Our university teaching lab shows students what soft artificial muscles can do, and they learn most from one that moves fast.
We need a small tethered jumping robot driven by an artificial muscle disc, a soft disc that changes shape under high voltage.

1. From standing still, it jumps at least 10 mm clear of the bench.
2. It runs from our bench amplifier: 2.5 kV in use, limited to 2.7 kV, giving or taking up to 2 mA.
3. The amplifier's two single-core cables are 2 mm over the jacket and rated for 6 kV. A 20 N tug on one, along the bench, must not reach the robot.
4. What leaves the bench weighs no more than 0.2 g, so that students can compare it with an insect.
5. At rest it is at most 25 mm across and 10 mm high, to fill a close-up camera's view.
6. It works on an insulating bench under our interlocked cover. Everything apart from the cables' run fits an area of 80 × 80 mm. The bench takes M2 screws.
7. It stands and jumps on a bench that is up to 5° out of level.
8. It should land on its feet in nine jumps out of ten, since each reset means opening the cover.
9. Students disconnect it from the supply without tools, and can't run it with the two poles exchanged.
10. It works in ordinary dry room air, without sparks or creeping current between the poles at 2.7 kV.
11. We need 20 a year, built in our own workshop with small bench machines and no bought tooling. It should be cheap, because a worn-out robot is replaced whole.

---

## What the jump asks of the muscle

I design for a 12 mm jump, to keep 10 mm safe, and budget 0.165 g in the air. Take-off speed is √(2 × 9.81 × 0.012) = 0.49 m/s.

One mass is thrown by the muscle and then jerks the other off the bench. Momentum is shared in that jerk, so the ideal height is E·m₁/(g·M²), where m₁ is the thrown mass and M the whole. The thrown part should be nearly everything.

The other load cases are the film's pull at release, 2.7 kV between the poles, a 5° bench and 20 N on a supply cable.

## Which part to throw, and with what film

A thin elastomer film spans a ring, and a stand holds up its middle. Charged, the film gains area and the ring sinks round the stand. Drained, the film snaps flat and throws the ring, which takes the stand along.

| Choice | Alternative | Why it loses |
|---|---|---|
| Throw the heavy ring; stand of about 0.013 g | Ring on the bench, light centre thrown | With 51 µJ in the film, the ideal height is 2.5 mm instead of 29 mm |
| Film 0.04 mm thick | 0.08 mm, twice the material | The same field needs 5 kV; the supply stops at 2.7 kV |
| Film fitted unstretched | Film stretched 10% or more | The charged film grows about 10% in length; the stretch swallows that and almost no dome forms |
| Leads of 0.025 mm | 0.1 mm wire | 256 times as stiff: raising the end of a 40 mm length by 12 mm takes about 0.3 mN, a fifth of the robot's weight |

## How far the ring sinks

The film is a UV-cured acrylic elastomer that stiffens as it stretches, so it does not run away and thin to breakdown. I expect 22% more area at 2.5 kV and 28% at 2.7 kV, both to be tested on each batch.

The free span from the 3 mm pad to the 16 mm bore is 6.5 mm, of which the electrode covers 5.5 mm. It grows by √1.22 − 1 = 10.5%, or 0.57 mm. The ring then sinks √(7.07² − 6.5²) = 2.8 mm; I allow 2.9 mm in use. At the supply's limit, with film at the thin end of its tolerance, I allow 3.6 mm.

The ring's underside is 5.8 mm above the bench with the film flat. At 3.6 mm down it clears by 2.2 mm, and the glue bead under it by 1.15 mm. If the ring hangs true over a 5° bench, the bead loses 8.8 × sin 5° = 0.8 mm of that and still clears by 0.4 mm. Some 2.5° of further tilt would use that up, and the slack film allows it. How level the ring hangs is to be tested on the slope at 2.7 kV; if the bead touches, it must be made flatter or the stand taller.

## Force, energy and draining

I estimate that the drained film pulls the ring up with 70 mN at first, falling with the cube of the remaining height. That gives 0.07 × 2.9 / 4 = 51 µJ. A 12 mm jump takes about 25 µJ: 21 µJ of motion and 4 µJ to raise the ring to flat. Half is left for losses.

Draining must be quick. About 270 pF at 2.5 kV, drawn off at 2 mA at most, takes at least 0.34 ms. Even under the full 70 mN the ring needs 3.5 ms for its stroke, so the supply is fast enough.

No motor, reducer, bearing or guide is needed. The film drives, centres and stops the ring.

## Keeping 2.7 kV apart on a 20 mm disc

Each face of the film carries a sprayed nanotube disc of 14 mm with one tab, and the tabs point opposite ways. Each disc ends 2.5 mm short of the other pole's contact riser. That is 1.1 kV/mm, against about 3 kV/mm for air. The live contact's end under the ring comes nearer: about 1.6 mm round the bore's edge to the return disc, or 1.7 kV/mm. Surfaces track sooner than air, so glue covers both contacts and the cut edges beside them.

The contacts are carbon tape folded round the rim. The live one reaches over the film to the upper tab. The return one lies under the film, flush in a notch of the rim tape, because both are 0.05 mm thick. An unbroken 0.5 mm band of tape inside that notch takes the film's pull off the contact.

## A stand that is light and does not tip

Three legs stand on an 8 mm circle, cross at a neck and run on as braces into the pad. The nearest tipping edge is 2.0 mm from the axis and, with the film flat, the mass centre is about 6.1 mm up, so it tips at atan(2.0/6.1) = 18°.

At release each foot bears a third of 70 mN, at 4 mm from the neck. That is 0.093 N·mm on a 0.6 mm square leg with rounded edges, or about 3 MPa. Rubber dipped on the legs grips the bench.

## Leads and connectors

The leads leave opposite sides of the ring and curve away half a turn apart, so their side forces cancel. A drop of glue on the return rim balances the bead on the live side.

Each lead ends in a keyed plug, and each supply cable in a socket screwed to the bench. The live plug has a pin and the return plug a sleeve. If they are exchanged, pin butts on pin at one socket, but at the other the two sleeves stay 1.3 mm apart, which should keep the circuit open at 2.1 kV/mm. The spring contact holds with about 1 N, but a lead breaks near 0.1 N, so students must pull the plug and never the wire.

## Pieces, materials and processes at 20 a year

Moulds can't pay at this volume. Printing and flat cutting do.

| Piece | Material | Process, and what it asks |
|---|---|---|
| Stand | Pale resin | Resin print, pad on the platform: flat bonding face, soles ending in one layer |
| Ring | Clear resin | Resin print, film's land on the platform; the ridges step inward without support |
| Plug, socket | Clear resin | Resin print; UV light reaches the glue inside |
| Film | Acrylic elastomer, nanotube coats | Cured sheet, airbrushed through a mask, laser cut last |
| Rim and hub tape | Double-sided PET tape | Laser kiss cut on a carrier |
| Contacts | Non-woven carbon tape | Laser cut flat, folded by hand |
| Feet | Rubber | One dip |
| Pins, sleeves | Gold-plated brass | Bought, turned, 0.76 mm |
| Leads | Enamelled copper | Bought wire, tinned ends |
| Paste, glue | Conductive epoxy; UV adhesive | Dispensed |

## Building it flat, and replacing it

1. Dip the legs. Fold the return contact round the ring.
2. Drop ring and stand into a printed nest that centres both.
3. Bring rim tape, hub tape and film down the nest's two pins on stiff carriers. Press each and peel off its carrier, so the film is never stretched by hand.
4. Lift the robot out and fold the live contact over the film.
5. Lay the leads on their patches, bed them in paste and seal with glue.
6. Set the robot on the bench. Pot contacts and wires in plugs and sockets, screw down the sockets and plug in.

The taped joints don't come apart. A torn film means a new robot; the sockets and cables stay.

## Check against the brief

| Need | Verdict |
|---|---|
| 1. Jump 10 mm | To be tested; the estimate gives 12 mm with half the energy spare |
| 2. Supply | Met for current: 2 mA drains the film in about a tenth of the stroke's time; dome depth to be tested, and also whether the film holds 2.7 kV, since the thinnest bears about 97 kV/mm once stretched |
| 3. 20 N tug | Socket met: pulled sideways at its back, the worst way along the bench, its ears bear about 20 MPa at their roots, and printed resin about 50 MPa; glue bond to the jacket, at 0.8 MPa, to be tested |
| 4. 0.2 g | Met: under 0.165 g; the bench connectors add about 1 g |
| 5. 25 × 10 mm | Met by the robot itself: 20.3 mm across the glue drop, under 7 mm high; its two hair-thin leads trail further out |
| 6. 80 × 80 mm, M2 | Met: 61 × 55 mm over the sockets |
| 7. 5° bench | Standing met, tips at 18°; the jump to be tested |
| 8. Nine landings in ten | To be tested; it depends on how the leads lie |
| 9. Disconnecting, poles | Disconnecting met; the 1.3 mm gap between exchanged sleeves to be tested at 2.7 kV |
| 10. No sparks or creep | To be tested; up to 1.7 kV/mm, with sealed contacts |
| 11. 20 a year, cheap | Processes suit; not costed |

Weak spots I accept:

- The electrodes are bare and the leads' enamel doesn't hold this voltage, so the robot runs only under the cover.
- The ring is fragile and is handled with tweezers.
- An upward 20 N tug at the back of a socket pries on its ears, with about 28 MPa at their roots.

design.py (build123d, millimetres) builds the pieces and their assembly, and ends with product, the parts list, where each made piece names the folder of its shop programs. Its other words: bodies: what moves as one, the first standing still; joins: how the copies of a body hold; joints: a tree, each at 0 in the pose drawn; loose: taken away before the rest moves; cables: drawn only; order: each copy with the way it comes from, and how far; show: about six seconds of the product at work; stands: false if it is held, hung or bolted down; mounted: what a wall, door or bench holds; slack: loose by nature, but captive; slings: cloth or cord fast to two bodies; in_place: wound, tied or threaded where it sits; yearly: how many are made in a year; spec: the ratings, loads, sizes and flows of such a product; turn: leaves its place by turning; drives: what moves each axis; balances: it walks, flies, swims or balances.

FILE: design.py
"""Tethered jumping robot: a dielectric elastomer disc in a ring, on a three-legged stand.

Charged, the film gains area and the ring sinks round the stand, so that the film forms a dome.
Drained, the film snaps flat and throws the ring, which takes the stand with it."""

import functools
import math

from build123d import *


# Muscle: one layer of acrylic elastomer without prestretch, and a sprayed electrode on each face
FILM_D = 20
FILM_T = 0.04  # within 0.002
ELECTRODE_D = 14  # leaves 1 of bare film inside the ring, and 2.5 to the other pole's riser
ELECTRODE_T = 0.001
TAB_W = 1.4
TAB_END = 9.3  # from the axis
TAB_ROOT_R = 0.5
CORNER_R = 0.2  # corners of tabs and notches

# Ring: the thrown mass. It bears 4 N across, so it is handled with tweezers
RING_BORE = 16
RING_H = 0.9
RIDGES = 3
RIDGE_STEP = 0.15  # each ridge stands this far inside the one above it
RIDGE_EDGE = 0.08
FLUTES = 180  # they bead the edge of the top and the bottom ridge
FLUTE_D = 0.25
FLUTE_DEPTH = 0.05
BORE_EDGE = 0.1  # the film bends over this rounded edge when the ring overshoots
SEAT_AT = 9.5  # floor of the two contact seats, from the axis

# Carbon tape contacts: a patch under the ring, and a narrow riser that is folded round the rim
CONTACT_T = 0.05
CONTACT_BEND = 0.1
CONTACT_UNDER = 1.2  # reach under the ring
CONTACT_OVER = 0.8  # reach over the top, onto the electrode's tab
PATCH_L = 1.0
PATCH_W = 1.6
PASTE_H = 0.3  # the dark paste that beds a lead on its patch
RISER_W = 0.8
PLAY = 0.3  # each side of a riser, for cutting and laying
TAPE_T = CONTACT_T  # the return contact lies flush in a notch of the rim tape
TAPE_BAND = 0.5  # unbroken tape inside that notch, which takes the film's pull off the contact

# Glue: it seals each contact against tracking, and takes the pull of its lead
COAT_T = 0.1  # over paste, patch and riser
COAT_EDGE = 0.25
BEAD_D = 1.0  # hangs under the live patch
BEAD_H = 1.0
BEAD_AT = 8.8  # from the axis
DROP_D = 1.0  # stands on the rim at the return side, and balances the bead to within 0.01 of the axis
DROP_AT = 9.8  # from the axis

# Leads: fine and long enough to push on the ring with under a tenth of its weight.
# They curve away to opposite sides, so that their side forces cancel and do not tip the robot in flight
LEAD_D = 0.025
LEAD_WAY = 0.04
LIVE_DROOP = 50
RETURN_DROOP = 10
LOOP_X = 26  # where a lead comes down on the bench
LOOP_Y = 3
SOCKET_X = 24  # mouth of a socket
SOCKET_Y = 16

# Each lead ends in a plug, and each of the amplifier's cables in a socket that is screwed to the insulating bench.
PIN_D = 0.76  # turned contacts of the 0.030 inch size
PIN_L = 3.3
BARREL_D = 1.5
BARREL_L = 4
SLEEVE_DEPTH = 2.5
CUP_D = 0.8  # solder cup
CUP_DEPTH = 1
BARREL_BORE = 1.6
PIN_BORE = 1
STOP_T = 0.6  # the wall that a contact is pushed up to
NOSE_W = 3
NOSE_L = 3
NOSE_KEY = 0.8  # two corners are cut off, so that it goes in one way up
NOSE_PLAY = 0.1  # each side
GRIP_W = 4.4
GRIP_L = 3
SOCKET_W = 4.8
HOUSING_EDGE = 0.6
LEAD_IN = 0.3
CABLE_D = 2  # 24 AWG wire for 6 kV
CABLE_TAIL = 4  # as much of it as is drawn
POT_D = 2.6
POT_L = 4  # its jacket is potted this deep, and holds 25 N
EAR_W = 4
EAR_T = 1.5
BOLT_SPAN = 9
BOLT_HOLE = 2.2  # for the bench's M2 screws

# Stand: one print from the pad to the soles, so that the pad stands level
LEGS = 3
LEG_W = 0.6
LEG_EDGE = 0.2
LEG_SLOPE = 43  # from upright
FOOT_CIRCLE = 8
KNEE_Z = 1.6
FOOT_OVER = 0.6  # each leg is dipped in rubber, which grips the bench, to this far past its knee
FOOT_T = 0.05
CUFF_T = 0.08  # the stand dries upside down, so the rubber leaves the soles flat and gathers in a cuff
CUFF_L = 0.25
NECK_D = 0.8
BRACE_D = 0.4
BRACE_SLOPE = 60  # from upright
HUB_D = 3
HUB_T = 0.3
HUB_EDGE = 0.1  # rounded so that it can't cut the film
STAND_H = 6.7

# Tooling, which stays in the shop. Film and tapes lie on stiff carriers until they are bonded.
# Two pins register carriers, spray mask and nest. The nest centres the stand in the ring within 0.05, and the film within 0.15
CARRIER_SIZE = 36
CARRIER_T = 1
CARRIER_KEY = 4  # a cut corner marks the live side of carriers and mask, since the coats can hardly be seen
MASK_T = 0.1
REGISTER_D = 3
REGISTER_SPAN = 28
REGISTER_H = 5
NEST_PLAY = 0.05  # on each diameter
NEST_W = 24
NEST_FLOOR = 1  # below the soles
NEST_GAP = 0.15  # round legs and contact, and under the tapes
NEST_BORE = 2.5  # clears neck and braces, and leaves a ledge under the pad's rim

# Travel. The film stiffens as it stretches, so it doesn't pull in: it gains 22% area at 2.5 kV, 28% at 2.7 kV, and 190% at 4.8 kV
VOLTS = 2500  # the supply is limited to 2700, where the ring sinks 3.2
DOME = 2.9  # the ring sinks this far in use; the radial wrinkles that the charged film then throws aren't drawn
DOME_MOST = 3.6  # at the supply's limit with the thinnest film; the ring then clears the bench by 2.2, and the bead by 1.1
OVERSHOOT = 0.9  # the ring rises this far past flat while it lifts the stand
TILT = 15  # of the ring against the stand, both ways about both level axes
SWING = 10  # as much of it as a usual jump takes
TWIST = 2
JUMP = 12

HEADING = 170  # of the live contact and the first leg, from +X
PITCH = 12
PITCH_HEADING = 200  # of the level axis that the robot is pitched about

NECK_Z = KNEE_Z + FOOT_CIRCLE / 2 / math.tan(math.radians(LEG_SLOPE))
BRACE_L = (STAND_H - HUB_T * 2 / 3 - NECK_Z) / math.cos(math.radians(BRACE_SLOPE))
HUB_FLAT_D = HUB_D - 2 * HUB_EDGE
SEAT_W = RISER_W + 2 * PLAY
NOTCH_AT = SEAT_AT - CONTACT_BEND
LAND_AT = RING_BORE / 2 + BORE_EDGE
FILM_Z = STAND_H + TAPE_T
RING_Z = STAND_H - RING_H
RETURN_SPAN = RING_H
LIVE_SPAN = RING_H + TAPE_T + FILM_T + ELECTRODE_T

# Along a connector, from the socket's mouth toward the amplifier
PLUG_STOP = NOSE_L - STOP_T
SOCKET_STOP = NOSE_L + NOSE_PLAY + STOP_T
POT_AT = SOCKET_STOP + BARREL_L
SOCKET_L = POT_AT + POT_L
DOT_L = GRIP_L + PLUG_STOP - BARREL_L


def sloping(x, z, slope):
    """A plane through (x, 0, z) whose normal leans from upright toward -X; its y points to the upper side."""
    return Plane((x, 0, z), x_dir=(0, -1, 0), z_dir=Vector(0, 0, 1).rotate(Axis.Y, -slope))


def leg(skin=0):
    """A bar that stands upright, turns the knee and rises to the neck, under a skin of that thickness. The origin is on the bench."""
    sole = max(FOOT_T - skin, 0)
    with BuildPart() as bar:
        with BuildLine() as path:
            Polyline((0, 0, sole), (0, 0, KNEE_Z), (-FOOT_CIRCLE / 2, 0, NECK_Z))
        with BuildSketch(Plane.XY.offset(sole)):
            RectangleRounded(LEG_W + 2 * skin, LEG_W + 2 * skin, LEG_EDGE + skin)
        sweep(path=path.wire(), transition=Transition.RIGHT)
    return bar.part


def make_stand():
    """Three legs that cross at a neck and run on as braces into the hub pad. The bench is at z = 0."""
    bar = leg()
    with BuildPart() as brace:
        with BuildSketch(sloping(0, NECK_Z, BRACE_SLOPE)):
            Circle(BRACE_D / 2)
        extrude(amount=BRACE_L)
    with BuildPart() as stand:
        with BuildSketch(Plane.XY.offset(STAND_H)):
            Circle(HUB_D / 2)
        extrude(amount=-HUB_T)
        fillet(stand.edges().sort_by(Axis.Z)[-1], HUB_EDGE)
        with Locations((0, 0, NECK_Z)):
            Sphere(NECK_D / 2)
        with PolarLocations(0, LEGS):
            add(brace.part)
        with PolarLocations(FOOT_CIRCLE / 2, LEGS):
            add(bar)
    return stand.part


def make_foot():
    """A rubber boot that the dip leaves on a leg, up to just above the knee. The middle of the sole is the origin."""
    bar, skin, cuff = leg(), leg(FOOT_T), leg(CUFF_T)
    edge = sloping(0, KNEE_Z, LEG_SLOPE).offset(FOOT_OVER)
    with BuildPart() as foot:
        add(cuff)
        split(bisect_by=edge.offset(-CUFF_L), keep=Keep.TOP)
        add(skin)
        split(bisect_by=edge, keep=Keep.BOTTOM)
        add(bar, mode=Mode.SUBTRACT)
    return foot.part


@functools.cache
def ring_frame():
    """A ridged frame with a flat top land for the film and two opposite seats for the contacts."""
    ridge_h = RING_H / RIDGES
    with BuildPart() as ring:
        with BuildSketch(Plane.XZ) as section:
            for k in range(RIDGES):
                width = (FILM_D - RING_BORE) / 2 - k * RIDGE_STEP
                with Locations((RING_BORE / 2, RING_H - k * ridge_h)):
                    Rectangle(width, ridge_h, align=(Align.MIN, Align.MAX))
            corners = section.vertices().group_by(Axis.X)
            fillet([column.sort_by(Axis.Y)[0] for column in corners[1:]], RIDGE_EDGE)
            fillet(section.vertices().group_by(Axis.X)[0], BORE_EDGE)
        revolve(axis=Axis.Z)
        with BuildSketch():
            with PolarLocations(SEAT_AT, 2):
                Rectangle(FILM_D / 2 - SEAT_AT, SEAT_W, align=(Align.MIN, Align.CENTER))
        extrude(amount=RING_H, mode=Mode.SUBTRACT)
        fillet(ring.edges().filter_by(GeomType.LINE).filter_by(Axis.Y), CONTACT_BEND)
    return ring.part


def make_ring():
    """The frame with its beaded edges."""
    frame, ridge_h = ring_frame(), RING_H / RIDGES
    with BuildPart() as ring:
        add(frame)
        for k in (0, RIDGES - 1):
            with BuildSketch(Plane.XY.offset(RING_H - k * ridge_h)):
                with PolarLocations(FILM_D / 2 - k * RIDGE_STEP - FLUTE_DEPTH + FLUTE_D / 2, FLUTES, start_angle=180 / FLUTES):
                    Circle(FLUTE_D / 2)
            extrude(amount=-ridge_h, mode=Mode.SUBTRACT)
    return ring.part


def electrode():
    """What the spray mask lets through: a disc with one tab on +X."""
    with BuildSketch() as outline:
        Circle(ELECTRODE_D / 2)
        Rectangle(TAB_END, TAB_W, align=(Align.MIN, Align.CENTER))
        fillet(outline.vertices().group_by(Axis.X)[-2], TAB_ROOT_R)
        fillet(outline.vertices().group_by(Axis.X)[-1], CORNER_R)
    return outline.sketch


def film_outline():
    """A disc, notched on +X for the live contact."""
    with BuildSketch() as outline:
        Circle(FILM_D / 2)
        with Locations((NOTCH_AT, 0)):
            RectangleRounded(FILM_D / 2, SEAT_W, CORNER_R, align=(Align.MIN, Align.CENTER), mode=Mode.SUBTRACT)
    return outline.sketch


def make_film():
    """The elastomer disc with its two coats: the live one above with its tab on +X, the return one below with its tab on -X.

    Each coat is an open mesh of nanotubes, and the tapes grip the film through it.
    """
    outline, coat = film_outline(), electrode()
    with BuildPart() as film:
        extrude(outline, amount=FILM_T)
        for face in (Plane.XY.offset(FILM_T), Plane.XY.rotated((0, 180, 0))):
            with BuildSketch(face):
                add(coat)
            extrude(amount=ELECTRODE_T)
    return film.part


def make_rim_tape():
    """A closed ring of double-sided tape for the land, notched on +X for the live contact and on -X for the return contact."""
    with BuildPart() as tape:
        with BuildSketch():
            Circle(FILM_D / 2)
            Circle(LAND_AT, mode=Mode.SUBTRACT)
            with Locations(Pos(NOTCH_AT, 0), Rot(0, 0, 180) * Pos(LAND_AT + TAPE_BAND, 0)):
                RectangleRounded(FILM_D / 2, SEAT_W, CORNER_R, align=(Align.MIN, Align.CENTER), mode=Mode.SUBTRACT)
        extrude(amount=TAPE_T)
    return tape.part


def make_hub_tape():
    """Double-sided tape for the flat of the hub pad."""
    with BuildPart() as tape:
        with BuildSketch():
            Circle(HUB_FLAT_D / 2)
        extrude(amount=TAPE_T)
    return tape.part


def contact(span):
    """A strip folded round a stack of that height. The origin is the lower edge of the seat's floor."""
    half = CONTACT_T / 2
    with BuildPart() as strip:
        with BuildSketch(Plane.XZ):
            with BuildLine():
                FilletPolyline((-CONTACT_UNDER, -half), (half, -half), (half, span + half), (-CONTACT_OVER, span + half), radius=CONTACT_BEND + half)
            trace(line_width=CONTACT_T)
        extrude(amount=RISER_W / 2, both=True)
        with BuildSketch():
            with Locations((-CONTACT_UNDER, 0)):
                RectangleRounded(PATCH_L, PATCH_W, CORNER_R, align=(Align.MIN, Align.CENTER))
        extrude(amount=-CONTACT_T)
    return strip.part


def make_live_contact():
    """Reaches over ring, tape and film onto the upper electrode's tab."""
    return contact(LIVE_SPAN)


def make_return_contact():
    """Lies on the ring's land, under the lower electrode's tab."""
    return contact(RETURN_SPAN)


def lead_way():
    """The room that a lead takes under its patch. The origin is the contact's."""
    with BuildPart() as way:
        with Locations((-CONTACT_UNDER, 0, -CONTACT_T)):
            Box(2 * CONTACT_UNDER, LEAD_WAY, LEAD_WAY, align=(Align.MIN, Align.CENTER, Align.MAX))
    return way.part


def make_paste_dot():
    """Conductive paste that beds a lead's tinned end on its patch. The origin is the contact's."""
    way = lead_way()
    with BuildPart() as paste:
        with BuildSketch(Plane.XY.offset(-CONTACT_T)):
            with Locations((-CONTACT_UNDER, 0)):
                RectangleRounded(PATCH_L, PATCH_W, CORNER_R, align=(Align.MIN, Align.CENTER))
        extrude(amount=-PASTE_H)
        fillet(paste.edges().group_by(Axis.Z)[0], PASTE_H / 2)
        add(way, mode=Mode.SUBTRACT)
    return paste.part


def potting(strip, turn, top, drop_at, drop_d):
    """Glue that covers a contact, fills its seat and notch to that height, and gathers in a drop. The origin is the contact's."""
    side = Pos(-SEAT_AT, 0, 0) * Rot(0, 0, turn)
    wetted = [strip, make_paste_dot(), lead_way(), side * ring_frame(),
              side * Pos(0, 0, RING_H) * make_rim_tape(), side * Pos(0, 0, RING_H + TAPE_T) * make_film()]
    face = CONTACT_T + COAT_T
    with BuildPart() as glue:
        with BuildSketch():
            with Locations((face, 0)):
                RectangleRounded(CONTACT_UNDER + COAT_T + face, PATCH_W + 2 * COAT_T, CORNER_R + COAT_T, align=(Align.MAX, Align.CENTER))
        extrude(amount=-CONTACT_T - PASTE_H - COAT_T)
        fillet(glue.edges().group_by(Axis.Z)[0], COAT_EDGE)
        with Locations((face, 0, 0)):
            Box(CONTACT_OVER + COAT_T + face, SEAT_W, top, align=(Align.MAX, Align.CENTER, Align.MIN))
        with Locations(drop_at):
            Sphere(drop_d / 2)
        for piece in wetted:
            add(piece, mode=Mode.SUBTRACT)
    return glue.part


def make_glue_bead():
    """Seals the whole live contact and the cut edges of film and tape beside it, and hangs from the patch as a bead."""
    bead_at = (BEAD_AT - SEAT_AT, 0, BEAD_D / 2 - BEAD_H - CONTACT_T)
    return potting(make_live_contact(), 0, LIVE_SPAN + CONTACT_T + COAT_T, bead_at, BEAD_D)


def make_glue_seal():
    """Seals the return contact, bonds the film down on both sides of it, and stands on the rim as a drop."""
    return potting(make_return_contact(), 180, RETURN_SPAN + CONTACT_T, (DROP_AT - SEAT_AT, 0, RING_H / 2), DROP_D)


def nose_section(play=0):
    """The keyed outline of a plug's nose."""
    with BuildSketch() as section:
        Rectangle(NOSE_W + 2 * play, NOSE_W + 2 * play)
        chamfer(section.vertices().group_by(Axis.Y)[-1], NOSE_KEY)
    return section.sketch


def make_plug():
    """A grip and a keyed nose along +X, bored from behind for one contact. The origin is the middle of the shoulder."""
    nose = nose_section()
    with BuildPart() as plug:
        with BuildSketch(Plane.YZ):
            RectangleRounded(GRIP_W, GRIP_W, HOUSING_EDGE)
        extrude(amount=-GRIP_L)
        with BuildSketch(Plane.YZ):
            add(nose)
        extrude(amount=NOSE_L)
        with Locations(Plane.YZ.offset(-GRIP_L).reverse()):
            CounterBoreHole(PIN_BORE / 2, BARREL_BORE / 2, GRIP_L + PLUG_STOP)
        ends = plug.edges().group_by(Axis.X)
        chamfer(ends[0] + ends[-1], LEAD_IN)
    return plug.part


def make_socket():
    """A block with two ears, a keyed mouth, and a bore from behind for one contact and its cable. The origin is the middle of the mouth."""
    mouth = nose_section(NOSE_PLAY)
    with BuildPart() as socket:
        Box(SOCKET_L, SOCKET_W, SOCKET_W, align=(Align.MIN, Align.CENTER, Align.CENTER))
        fillet(socket.edges().filter_by(Axis.X).group_by(Axis.Z)[-1], HOUSING_EDGE)
        with BuildSketch(Plane((SOCKET_L / 2, 0, -SOCKET_W / 2))):
            SlotCenterToCenter(BOLT_SPAN, EAR_W, rotation=90)
            with GridLocations(0, BOLT_SPAN, 1, 2):
                Circle(BOLT_HOLE / 2, mode=Mode.SUBTRACT)
        extrude(amount=EAR_T)
        with BuildSketch(Plane.YZ):
            add(mouth)
        extrude(amount=NOSE_L + NOSE_PLAY, mode=Mode.SUBTRACT)
        with Locations(Plane.YZ.offset(SOCKET_L)):
            CounterBoreHole(PIN_BORE / 2, BARREL_BORE / 2, SOCKET_L - SOCKET_STOP)
            Hole(POT_D / 2, POT_L)
        front, floor, _, step, back = [hole for face in socket.faces().filter_by(Plane.YZ).sort_by(Axis.X) for hole in face.inner_wires()]
        chamfer([edge for entry in (front, floor, step, back) for edge in entry.edges()], LEAD_IN)
    return socket.part


def barrel():
    """A contact's body along -Z from its face, with the solder cup at the back."""
    with BuildPart() as body:
        Cylinder(BARREL_D / 2, BARREL_L, align=(Align.CENTER, Align.CENTER, Align.MAX))
        with Locations(Plane.XY.offset(-BARREL_L).reverse()):
            Hole(CUP_D / 2, CUP_DEPTH)
    return body.part


def make_contact_pin():
    body = barrel()
    with BuildPart() as pin:
        add(body)
        Cylinder(PIN_D / 2, PIN_L, align=(Align.CENTER, Align.CENTER, Align.MIN))
        fillet(pin.edges().sort_by(Axis.Z)[-1], LEAD_IN)
    return pin.part


def make_contact_sleeve():
    """Its spring fingers grip the pin with about 1 N, ten times what a lead bears; they aren't drawn"""
    body = barrel()
    with BuildPart() as sleeve:
        add(body)
        CounterSinkHole(PIN_D / 2, PIN_BORE / 2, SLEEVE_DEPTH)
    return sleeve.part


def make_glue_dot():
    """Glue that fills a plug behind its contact, and takes the lead's pull off the solder."""
    with BuildPart() as glue:
        with BuildSketch(Plane.YZ):
            Circle(BARREL_BORE / 2)
            Circle(LEAD_WAY / 2, mode=Mode.SUBTRACT)
        extrude(amount=DOT_L)
    return glue.part


def make_cable_potting():
    """Glue that holds the jacket of the amplifier's cable in a socket."""
    with BuildPart() as glue:
        with BuildSketch(Plane.YZ):
            Circle(POT_D / 2)
            Circle(CABLE_D / 2, mode=Mode.SUBTRACT)
        extrude(amount=POT_L)
    return glue.part


def register_pins():
    return GridLocations(0, REGISTER_SPAN, 1, 2)


def carrier():
    """Tooling: a clear plate that holds film or tape flat and unstretched from the cutter to the nest."""
    with BuildSketch() as plate:
        Rectangle(CARRIER_SIZE, CARRIER_SIZE)
        chamfer(plate.vertices().group_by(Axis.X)[-1].sort_by(Axis.Y)[-1], CARRIER_KEY)
        with register_pins():
            Circle(REGISTER_D / 2, mode=Mode.SUBTRACT)
    return plate.sketch


def spray_mask():
    """Tooling: a stencil for both electrodes, with its tab on the return side, since the face that is sprayed last is bonded to the ring."""
    plate, window = carrier(), electrode().rotate(Axis.Z, 180)
    with BuildSketch() as mask:
        add(plate)
        add(window, mode=Mode.SUBTRACT)
    return mask.sketch


def nest():
    """Tooling: holds ring and hub pad concentric and flush, and bears the pressure on both tapes, while the legs hang free in slots."""
    with BuildPart() as block:
        with BuildSketch(Plane.XY.offset(RING_Z)):
            RectangleRounded(NEST_W, CARRIER_SIZE, REGISTER_D)
        extrude(amount=-RING_Z - NEST_FLOOR)
        # Pilot for the ring's bore, and a key for its live seat
        with BuildSketch(Plane.XY.offset(RING_Z)):
            Circle((RING_BORE - NEST_PLAY) / 2)
            with Locations((SEAT_AT + NEST_GAP, 0)):
                Rectangle(SEAT_W, SEAT_W - NEST_PLAY, align=(Align.MIN, Align.CENTER))
        extrude(amount=RING_H + TAPE_T - NEST_GAP)
        chamfer(block.edges().group_by(Axis.Z)[-1], LEAD_IN)
        # Seat for the pad, room for the legs, and relief for the return patch
        with Locations((0, 0, FILM_Z - NEST_GAP)):
            CounterBoreHole(NEST_BORE / 2, (HUB_D + NEST_PLAY) / 2, HUB_T + TAPE_T - NEST_GAP)
        chamfer([edge for face in block.faces().group_by(Axis.Z)[-1] for hole in face.inner_wires() for edge in hole.edges()], HUB_EDGE / 2)
        slot_w = LEG_W + 2 * (CUFF_T + NEST_GAP)
        with BuildSketch():
            with PolarLocations(0, LEGS):
                Rectangle((FOOT_CIRCLE + slot_w) / 2, slot_w, align=(Align.MIN, Align.CENTER))
        extrude(amount=STAND_H, both=True, mode=Mode.SUBTRACT)
        with Locations((-RING_BORE / 2, 0, RING_Z)):
            Box(NEST_W, PATCH_W + 2 * PLAY, NEST_GAP, align=(Align.MAX, Align.CENTER, Align.MAX), mode=Mode.SUBTRACT)
        with BuildSketch(Plane.XY.offset(RING_Z)):
            with register_pins():
                Circle((REGISTER_D - NEST_PLAY) / 2)
        extrude(amount=REGISTER_H)
        chamfer(block.edges().group_by(Axis.Z)[-1], LEAD_IN)
    return block.part


# The robot's own frame, with the live side on +X, and the same turned to the return side
CENTRE = Vector(0, 0, JUMP + FILM_Z)
PITCH_AXIS = Vector(1, 0, 0).rotate(Axis.Z, PITCH_HEADING)
LIVE = Pos(CENTRE) * Location((0, 0, 0), PITCH_AXIS, PITCH) * Rot(0, 0, HEADING) * Pos(0, 0, -FILM_Z)
RETURN = LIVE * Rot(0, 0, 180)
FEET = [LIVE * place for place in PolarLocations(FOOT_CIRCLE / 2, LEGS)]
SEATS = [side * Pos(SEAT_AT, 0, RING_Z) for side in (LIVE, RETURN)]
UP = Plane(LIVE).z_dir

# The live and the return connector, half a turn apart about the robot's axis, and the places of a contact in each half
CONNECTORS = [Rot(0, 0, turn) * Pos(SOCKET_X, SOCKET_Y, SOCKET_W / 2) * Rot(0, 0, 90) for turn in (180, 0)]
IN_PLUG = Pos(PLUG_STOP, 0, 0) * Rot(0, 90, 0)
IN_SOCKET = Pos(SOCKET_STOP, 0, 0) * Rot(0, -90, 0)


def lead(seat, connector, hand, droop):
    """From the patch at that seat, through its glue, and in a wide curve over the bench into the plug on that hand (-1 or 1)."""
    frame, plug, z = Plane(seat), Plane(connector), -CONTACT_T - LEAD_D / 2
    start = frame.from_local_coords((LEAD_WAY - CONTACT_UNDER, 0, z))
    rim = frame.from_local_coords((CONTACT_T + COAT_T, 0, z))
    way = frame.x_dir.rotate(Axis((0, 0, 0), frame.y_dir), droop)
    clear = rim + (frame.x_dir + way) / 2
    through = [["ring", start, frame.x_dir], ["ring", rim, frame.x_dir], ["ring", clear, way],
               ["bench", [hand * LOOP_X, hand * LOOP_Y, LEAD_D], [0, hand, 0]],
               *[["bench", plug.from_local_coords((x, 0, 0)), plug.x_dir] for x in (-GRIP_L, DOT_L + CUP_DEPTH - GRIP_L)]]
    return {"d": LEAD_D, "finish": "copper", "through": through}


def supply_cable(connector):
    """The end of one of the amplifier's cables, from the contact in that socket."""
    socket = Plane(connector)
    through = [["bench", socket.from_local_coords((x, 0, 0)), socket.x_dir] for x in (POT_AT, SOCKET_L + CABLE_TAIL)]
    return {"d": CABLE_D, "finish": "white plastic", "through": through}


if __name__ == "__main__":
    foot, paste = make_foot(), make_paste_dot()
    plug, socket, pin, sleeve = make_plug(), make_socket(), make_contact_pin(), make_contact_sleeve()
    dot, pot = make_glue_dot(), make_cable_potting()
    assembly = Compound(children=[
        LIVE * make_stand(),  # Stand-1
        *[place * foot for place in FEET],  # Foot
        LIVE * Pos(0, 0, STAND_H) * make_hub_tape(),  # Hub tape-1
        LIVE * Pos(0, 0, FILM_Z) * make_film(),  # Film-1
        LIVE * Pos(0, 0, RING_Z) * make_ring(),  # Ring-1
        LIVE * Pos(0, 0, STAND_H) * make_rim_tape(),  # Rim tape-1
        SEATS[0] * make_live_contact(),  # Live contact-1
        SEATS[1] * make_return_contact(),  # Return contact-1
        *[seat * paste for seat in SEATS],  # Paste dot
        SEATS[0] * make_glue_bead(),  # Glue bead-1
        SEATS[1] * make_glue_seal(),  # Glue seal-1
        *[place * plug for place in CONNECTORS],  # Plug
        *[place * socket for place in CONNECTORS],  # Socket
        CONNECTORS[0] * IN_PLUG * pin,  # Contact pin-1
        CONNECTORS[0] * IN_SOCKET * sleeve,  # Contact sleeve-1
        CONNECTORS[1] * IN_SOCKET * pin,  # Contact pin-2
        CONNECTORS[1] * IN_PLUG * sleeve,  # Contact sleeve-2
        *[place * Pos(-GRIP_L, 0, 0) * dot for place in CONNECTORS],  # Glue dot
        *[place * Pos(POT_AT, 0, 0) * pot for place in CONNECTORS],  # Cable potting
    ])


def connector_steps(k, in_plug, in_socket):
    """Each contact is soldered to its wire, pushed up to its stop from behind, and potted."""
    along = Plane(CONNECTORS[k - 1]).x_dir
    return [
        {"group": f"socket {k}", "steps": [
            {"put": [f"Socket-{k}"]},
            {"put": [in_socket], "from": along, "travel": SOCKET_L},
            {"put": [f"Cable potting-{k}"], "in_place": "poured"},
        ]},
        {"group": f"plug {k}", "steps": [
            {"put": [f"Plug-{k}"]},
            {"put": [in_plug], "from": -along, "travel": SOCKET_L},
            {"put": [f"Glue dot-{k}"], "in_place": "poured"},
        ]},
        {"put": [f"@socket {k}"], "from": [0, 0, 1], "travel": 6},
        {"put": [f"@plug {k}"], "from": -along, "travel": 7},
    ]


product = {
    "name": "Elastomer disc jumping robot",
    "yearly": 20,
    "pieces": {
        "Stand": {"folder": "stand", "material": "resin", "finish": "#dcdcd8 plastic"},
        "Foot": {"bought": "air-drying liquid rubber, one dip", "material": "rubber", "finish": "#3c3c3e plastic", "grams": 0.0003},
        "Ring": {"folder": "ring", "material": "resin", "finish": "clear"},
        "Film": {"folder": "film", "material": "rubber", "finish": "clear"},
        "Rim tape": {"folder": "rim_tape", "material": "PET", "finish": "clear"},
        "Hub tape": {"folder": "hub_tape", "material": "PET", "finish": "clear"},
        "Live contact": {"folder": "live_contact", "material": "fabric", "finish": "black fabric"},
        "Return contact": {"folder": "return_contact", "material": "fabric", "finish": "black fabric"},
        "Paste dot": {"bought": "conductive carbon-filled epoxy resin paste, one drop", "material": "resin", "finish": "black plastic", "grams": 0.0006},
        "Glue bead": {"bought": "clear UV-curing adhesive resin, one drop", "material": "resin", "finish": "clear", "grams": 0.0014},
        "Glue seal": {"bought": "clear UV-curing adhesive resin, one drop on the rim", "material": "resin", "finish": "clear", "grams": 0.0013},
        "Plug": {"folder": "plug", "material": "resin", "finish": "clear"},
        "Socket": {"folder": "socket", "material": "resin", "finish": "clear"},
        "Contact pin": {"bought": "turned pin contact 0.76 with solder cup, gold-plated", "material": "brass C360", "finish": "brass", "grams": 0.07},
        "Contact sleeve": {"bought": "turned socket contact with spring clip for a 0.76 pin, solder cup, gold-plated", "material": "brass C360", "finish": "brass", "grams": 0.05},
        "Glue dot": {"bought": "clear UV-curing adhesive resin, one small drop", "material": "resin", "finish": "clear", "grams": 0.003},
        "Cable potting": {"bought": "clear UV-curing adhesive resin, one large drop", "material": "resin", "finish": "clear", "grams": 0.01},
    },
    "bodies": {
        "bench": [f"{piece}-{k}" for piece in ("Socket", "Plug", "Contact pin", "Contact sleeve", "Glue dot", "Cable potting") for k in (1, 2)],
        "stand": ["Stand-1", "Foot-1", "Foot-2", "Foot-3", "Hub tape-1"],
        "muscle": ["Film-1"],
        "ring": ["Ring-1", "Rim tape-1", "Live contact-1", "Return contact-1", "Paste dot-1", "Paste dot-2", "Glue bead-1", "Glue seal-1"],
    },
    "joins": [
        *[[f"Foot-{k + 1}", "Stand-1", "glue"] for k in range(LEGS)],
        ["Hub tape-1", "Stand-1", "glue"],
        ["Film-1", "Hub tape-1", "glue"],
        ["Film-1", "Rim tape-1", "glue"],
        ["Rim tape-1", "Ring-1", "glue"],
        ["Live contact-1", "Ring-1", "glue"],
        ["Live contact-1", "Film-1", "glue"],
        ["Return contact-1", "Ring-1", "glue"],
        ["Return contact-1", "Film-1", "glue"],
        ["Paste dot-1", "Live contact-1", "glue"],
        ["Paste dot-2", "Return contact-1", "glue"],
        ["Glue bead-1", "Live contact-1", "glue"],
        ["Glue bead-1", "Ring-1", "glue"],
        ["Glue seal-1", "Return contact-1", "glue"],
        ["Glue seal-1", "Ring-1", "glue"],
        ["Contact pin-1", "Plug-1", "glue"],
        ["Contact sleeve-1", "Socket-1", "glue"],
        ["Contact pin-2", "Socket-2", "glue"],
        ["Contact sleeve-2", "Plug-2", "glue"],
        *[[f"Glue dot-{k}", f"Plug-{k}", "glue"] for k in (1, 2)],
        *[[f"Cable potting-{k}", f"Socket-{k}", "glue"] for k in (1, 2)],
        *[[f"Contact sleeve-{k}", f"Contact pin-{k}", "clamp"] for k in (1, 2)],
    ],
    "joints": [
        {"name": "flight", "type": "turn-slide", "on": "bench", "moves": "stand", "at": CENTRE, "axis": [0, 0, 1], "about": PITCH_AXIS,
         "range": {"slide": [-JUMP, 0], "turn": [-PITCH, 0]}, "loose": True},
        {"name": "stroke", "type": "slide", "on": "stand", "moves": "muscle", "at": CENTRE, "axis": UP, "range": [-DOME_MOST, OVERSHOOT]},
        {"name": "wobble", "type": "ball", "on": "muscle", "moves": "ring", "at": CENTRE, "axis": UP,
         "range": {"tilt": [-TILT, TILT], "lean": [-TILT, TILT], "turn": [-TWIST, TWIST]}, "slack": True},
    ],
    "slings": [["Film-1", "stand", "ring"]],
    # 2.5 kV gives the film 22% more area. Drained, it pulls the ring up with 0.07 N at first, falling with the cube of the height:
    # 0.018 N on average, and 51 microjoules. That would lift all 0.15 g by 32; a jump of 12 takes 0.53 m/s of the ring's 0.134 g.
    "drives": [{"joint": "stroke", "by": ["Hub tape-1", "Film-1"], "rated": 0.018, "peak": 0.07, "speed": 530}],
    "balances": True,
    # Only the two sockets are screwed to the bench; the robot itself is free
    "stands": False,
    "mounted": ["Socket-1", "Socket-2"],
    # One rail: 2.5 kV (limited to 2.7 kV), 2 mA either way, from an amplifier in a cabinet of its own, which is left out.
    # The cabinet holds the function generator, the series resistor (1 megohm, 10 kV, 10 W; a dead short gives it 7.3 W), a bleed
    # resistor, the discharge relay and the trip. Charging over 0.1 s draws 0.007 mA. A pinhole that doesn't burn clear draws up to
    # 1.7 mA, so the trip cuts the rail when more than 0.1 mA flows out for 2 ms; a tab has then warmed by 4 K.
    # Live: resistor, cable 3, Socket-1, Plug-1, cable 1, Paste dot-1, Live contact-1, tab and upper electrode of Film-1.
    # Return: lower electrode and tab of Film-1, Return contact-1, Paste dot-2, cable 2, Plug-2, Socket-2, cable 4, earth.
    # Charged, the film has 270 pF and holds 0.85 mJ. The amplifier drains it with a time constant of 0.4 ms, a tenth of the stroke's.
    # There is no board, sensor, encoder or brake.
    # The electrodes can be touched, and the leads' enamel doesn't hold this voltage, so the robot runs under the bench's
    # interlocked cover, whose switch and stop button cut the amplifier and drop the discharge relay.
    # Cables 1 and 2 are enamelled copper wire with tinned ends; glue takes their pull at both ends.
    "cables": [lead(SEATS[0], CONNECTORS[0], -1, LIVE_DROOP), lead(SEATS[1], CONNECTORS[1], 1, RETURN_DROOP), *map(supply_cable, CONNECTORS)],
    "order": [
        {"group": "tripod", "steps": [
            {"put": ["Stand-1"]},
            {"put": [f"Foot-{k + 1}" for k in range(LEGS)], "in_place": "poured"},
        ]},
        {"group": "frame", "steps": [
            {"put": ["Ring-1"]},
            # Each contact goes on with its legs spread, and they are then pressed down
            {"put": ["Return contact-1"], "from": Plane(RETURN).x_dir, "travel": 3},
        ]},
        {"group": "robot", "steps": [
            # Ring and stand drop into the nest. Tapes and film come down its pins, and each carrier is peeled off after pressing.
            # The carriers lie on top, with their cut corners on the side of the nest's key
            {"put": ["@frame"]},
            {"put": ["@tripod"], "from": UP, "travel": 8},
            {"put": ["Rim tape-1"], "from": UP, "travel": 2},
            {"put": ["Hub tape-1"], "from": UP, "travel": 2},
            {"put": ["Film-1"], "from": UP, "travel": 3},
            # The robot is lifted out by its ring
            {"put": ["Live contact-1"], "from": Plane(LIVE).x_dir, "travel": 3},
            # The leads are laid on the patches first
            {"put": ["Paste dot-1", "Paste dot-2"], "in_place": "poured"},
            {"put": ["Glue bead-1", "Glue seal-1"], "in_place": "poured"},
        ]},
        {"put": ["@robot"], "from": UP, "travel": 8},
        *connector_steps(1, "Contact pin-1", "Contact sleeve-1"),
        *connector_steps(2, "Contact sleeve-2", "Contact pin-2"),
    ],
    "show": [
        {"move": {"flight.slide": -JUMP, "flight.turn": -PITCH}, "seconds": 0.5},
        {"move": {"stroke": -DOME}, "seconds": 1.2},
        {"move": {"stroke": -DOME}, "seconds": 0.8},
        {"move": {"stroke": 0}, "seconds": 0.15},
        {"move": {"flight.slide": 0, "stroke": OVERSHOOT, "wobble.tilt": -SWING, "wobble.lean": SWING}, "seconds": 0.6},
        {"move": {"flight.slide": -JUMP, "stroke": 0, "wobble.tilt": SWING, "wobble.lean": -SWING}, "seconds": 0.6},
        {"move": {"stroke": -DOME, "wobble.tilt": 0, "wobble.lean": 0}, "seconds": 1.0},
        {"move": {"stroke": -DOME}, "seconds": 0.6},
        {"move": {"stroke": 0}, "seconds": 0.15},
        {"move": {"flight.slide": 0, "flight.turn": 0}, "seconds": 0.6},
    ],
    "spec": {"grams": 0.165 + 1, "volts": VOLTS},
}
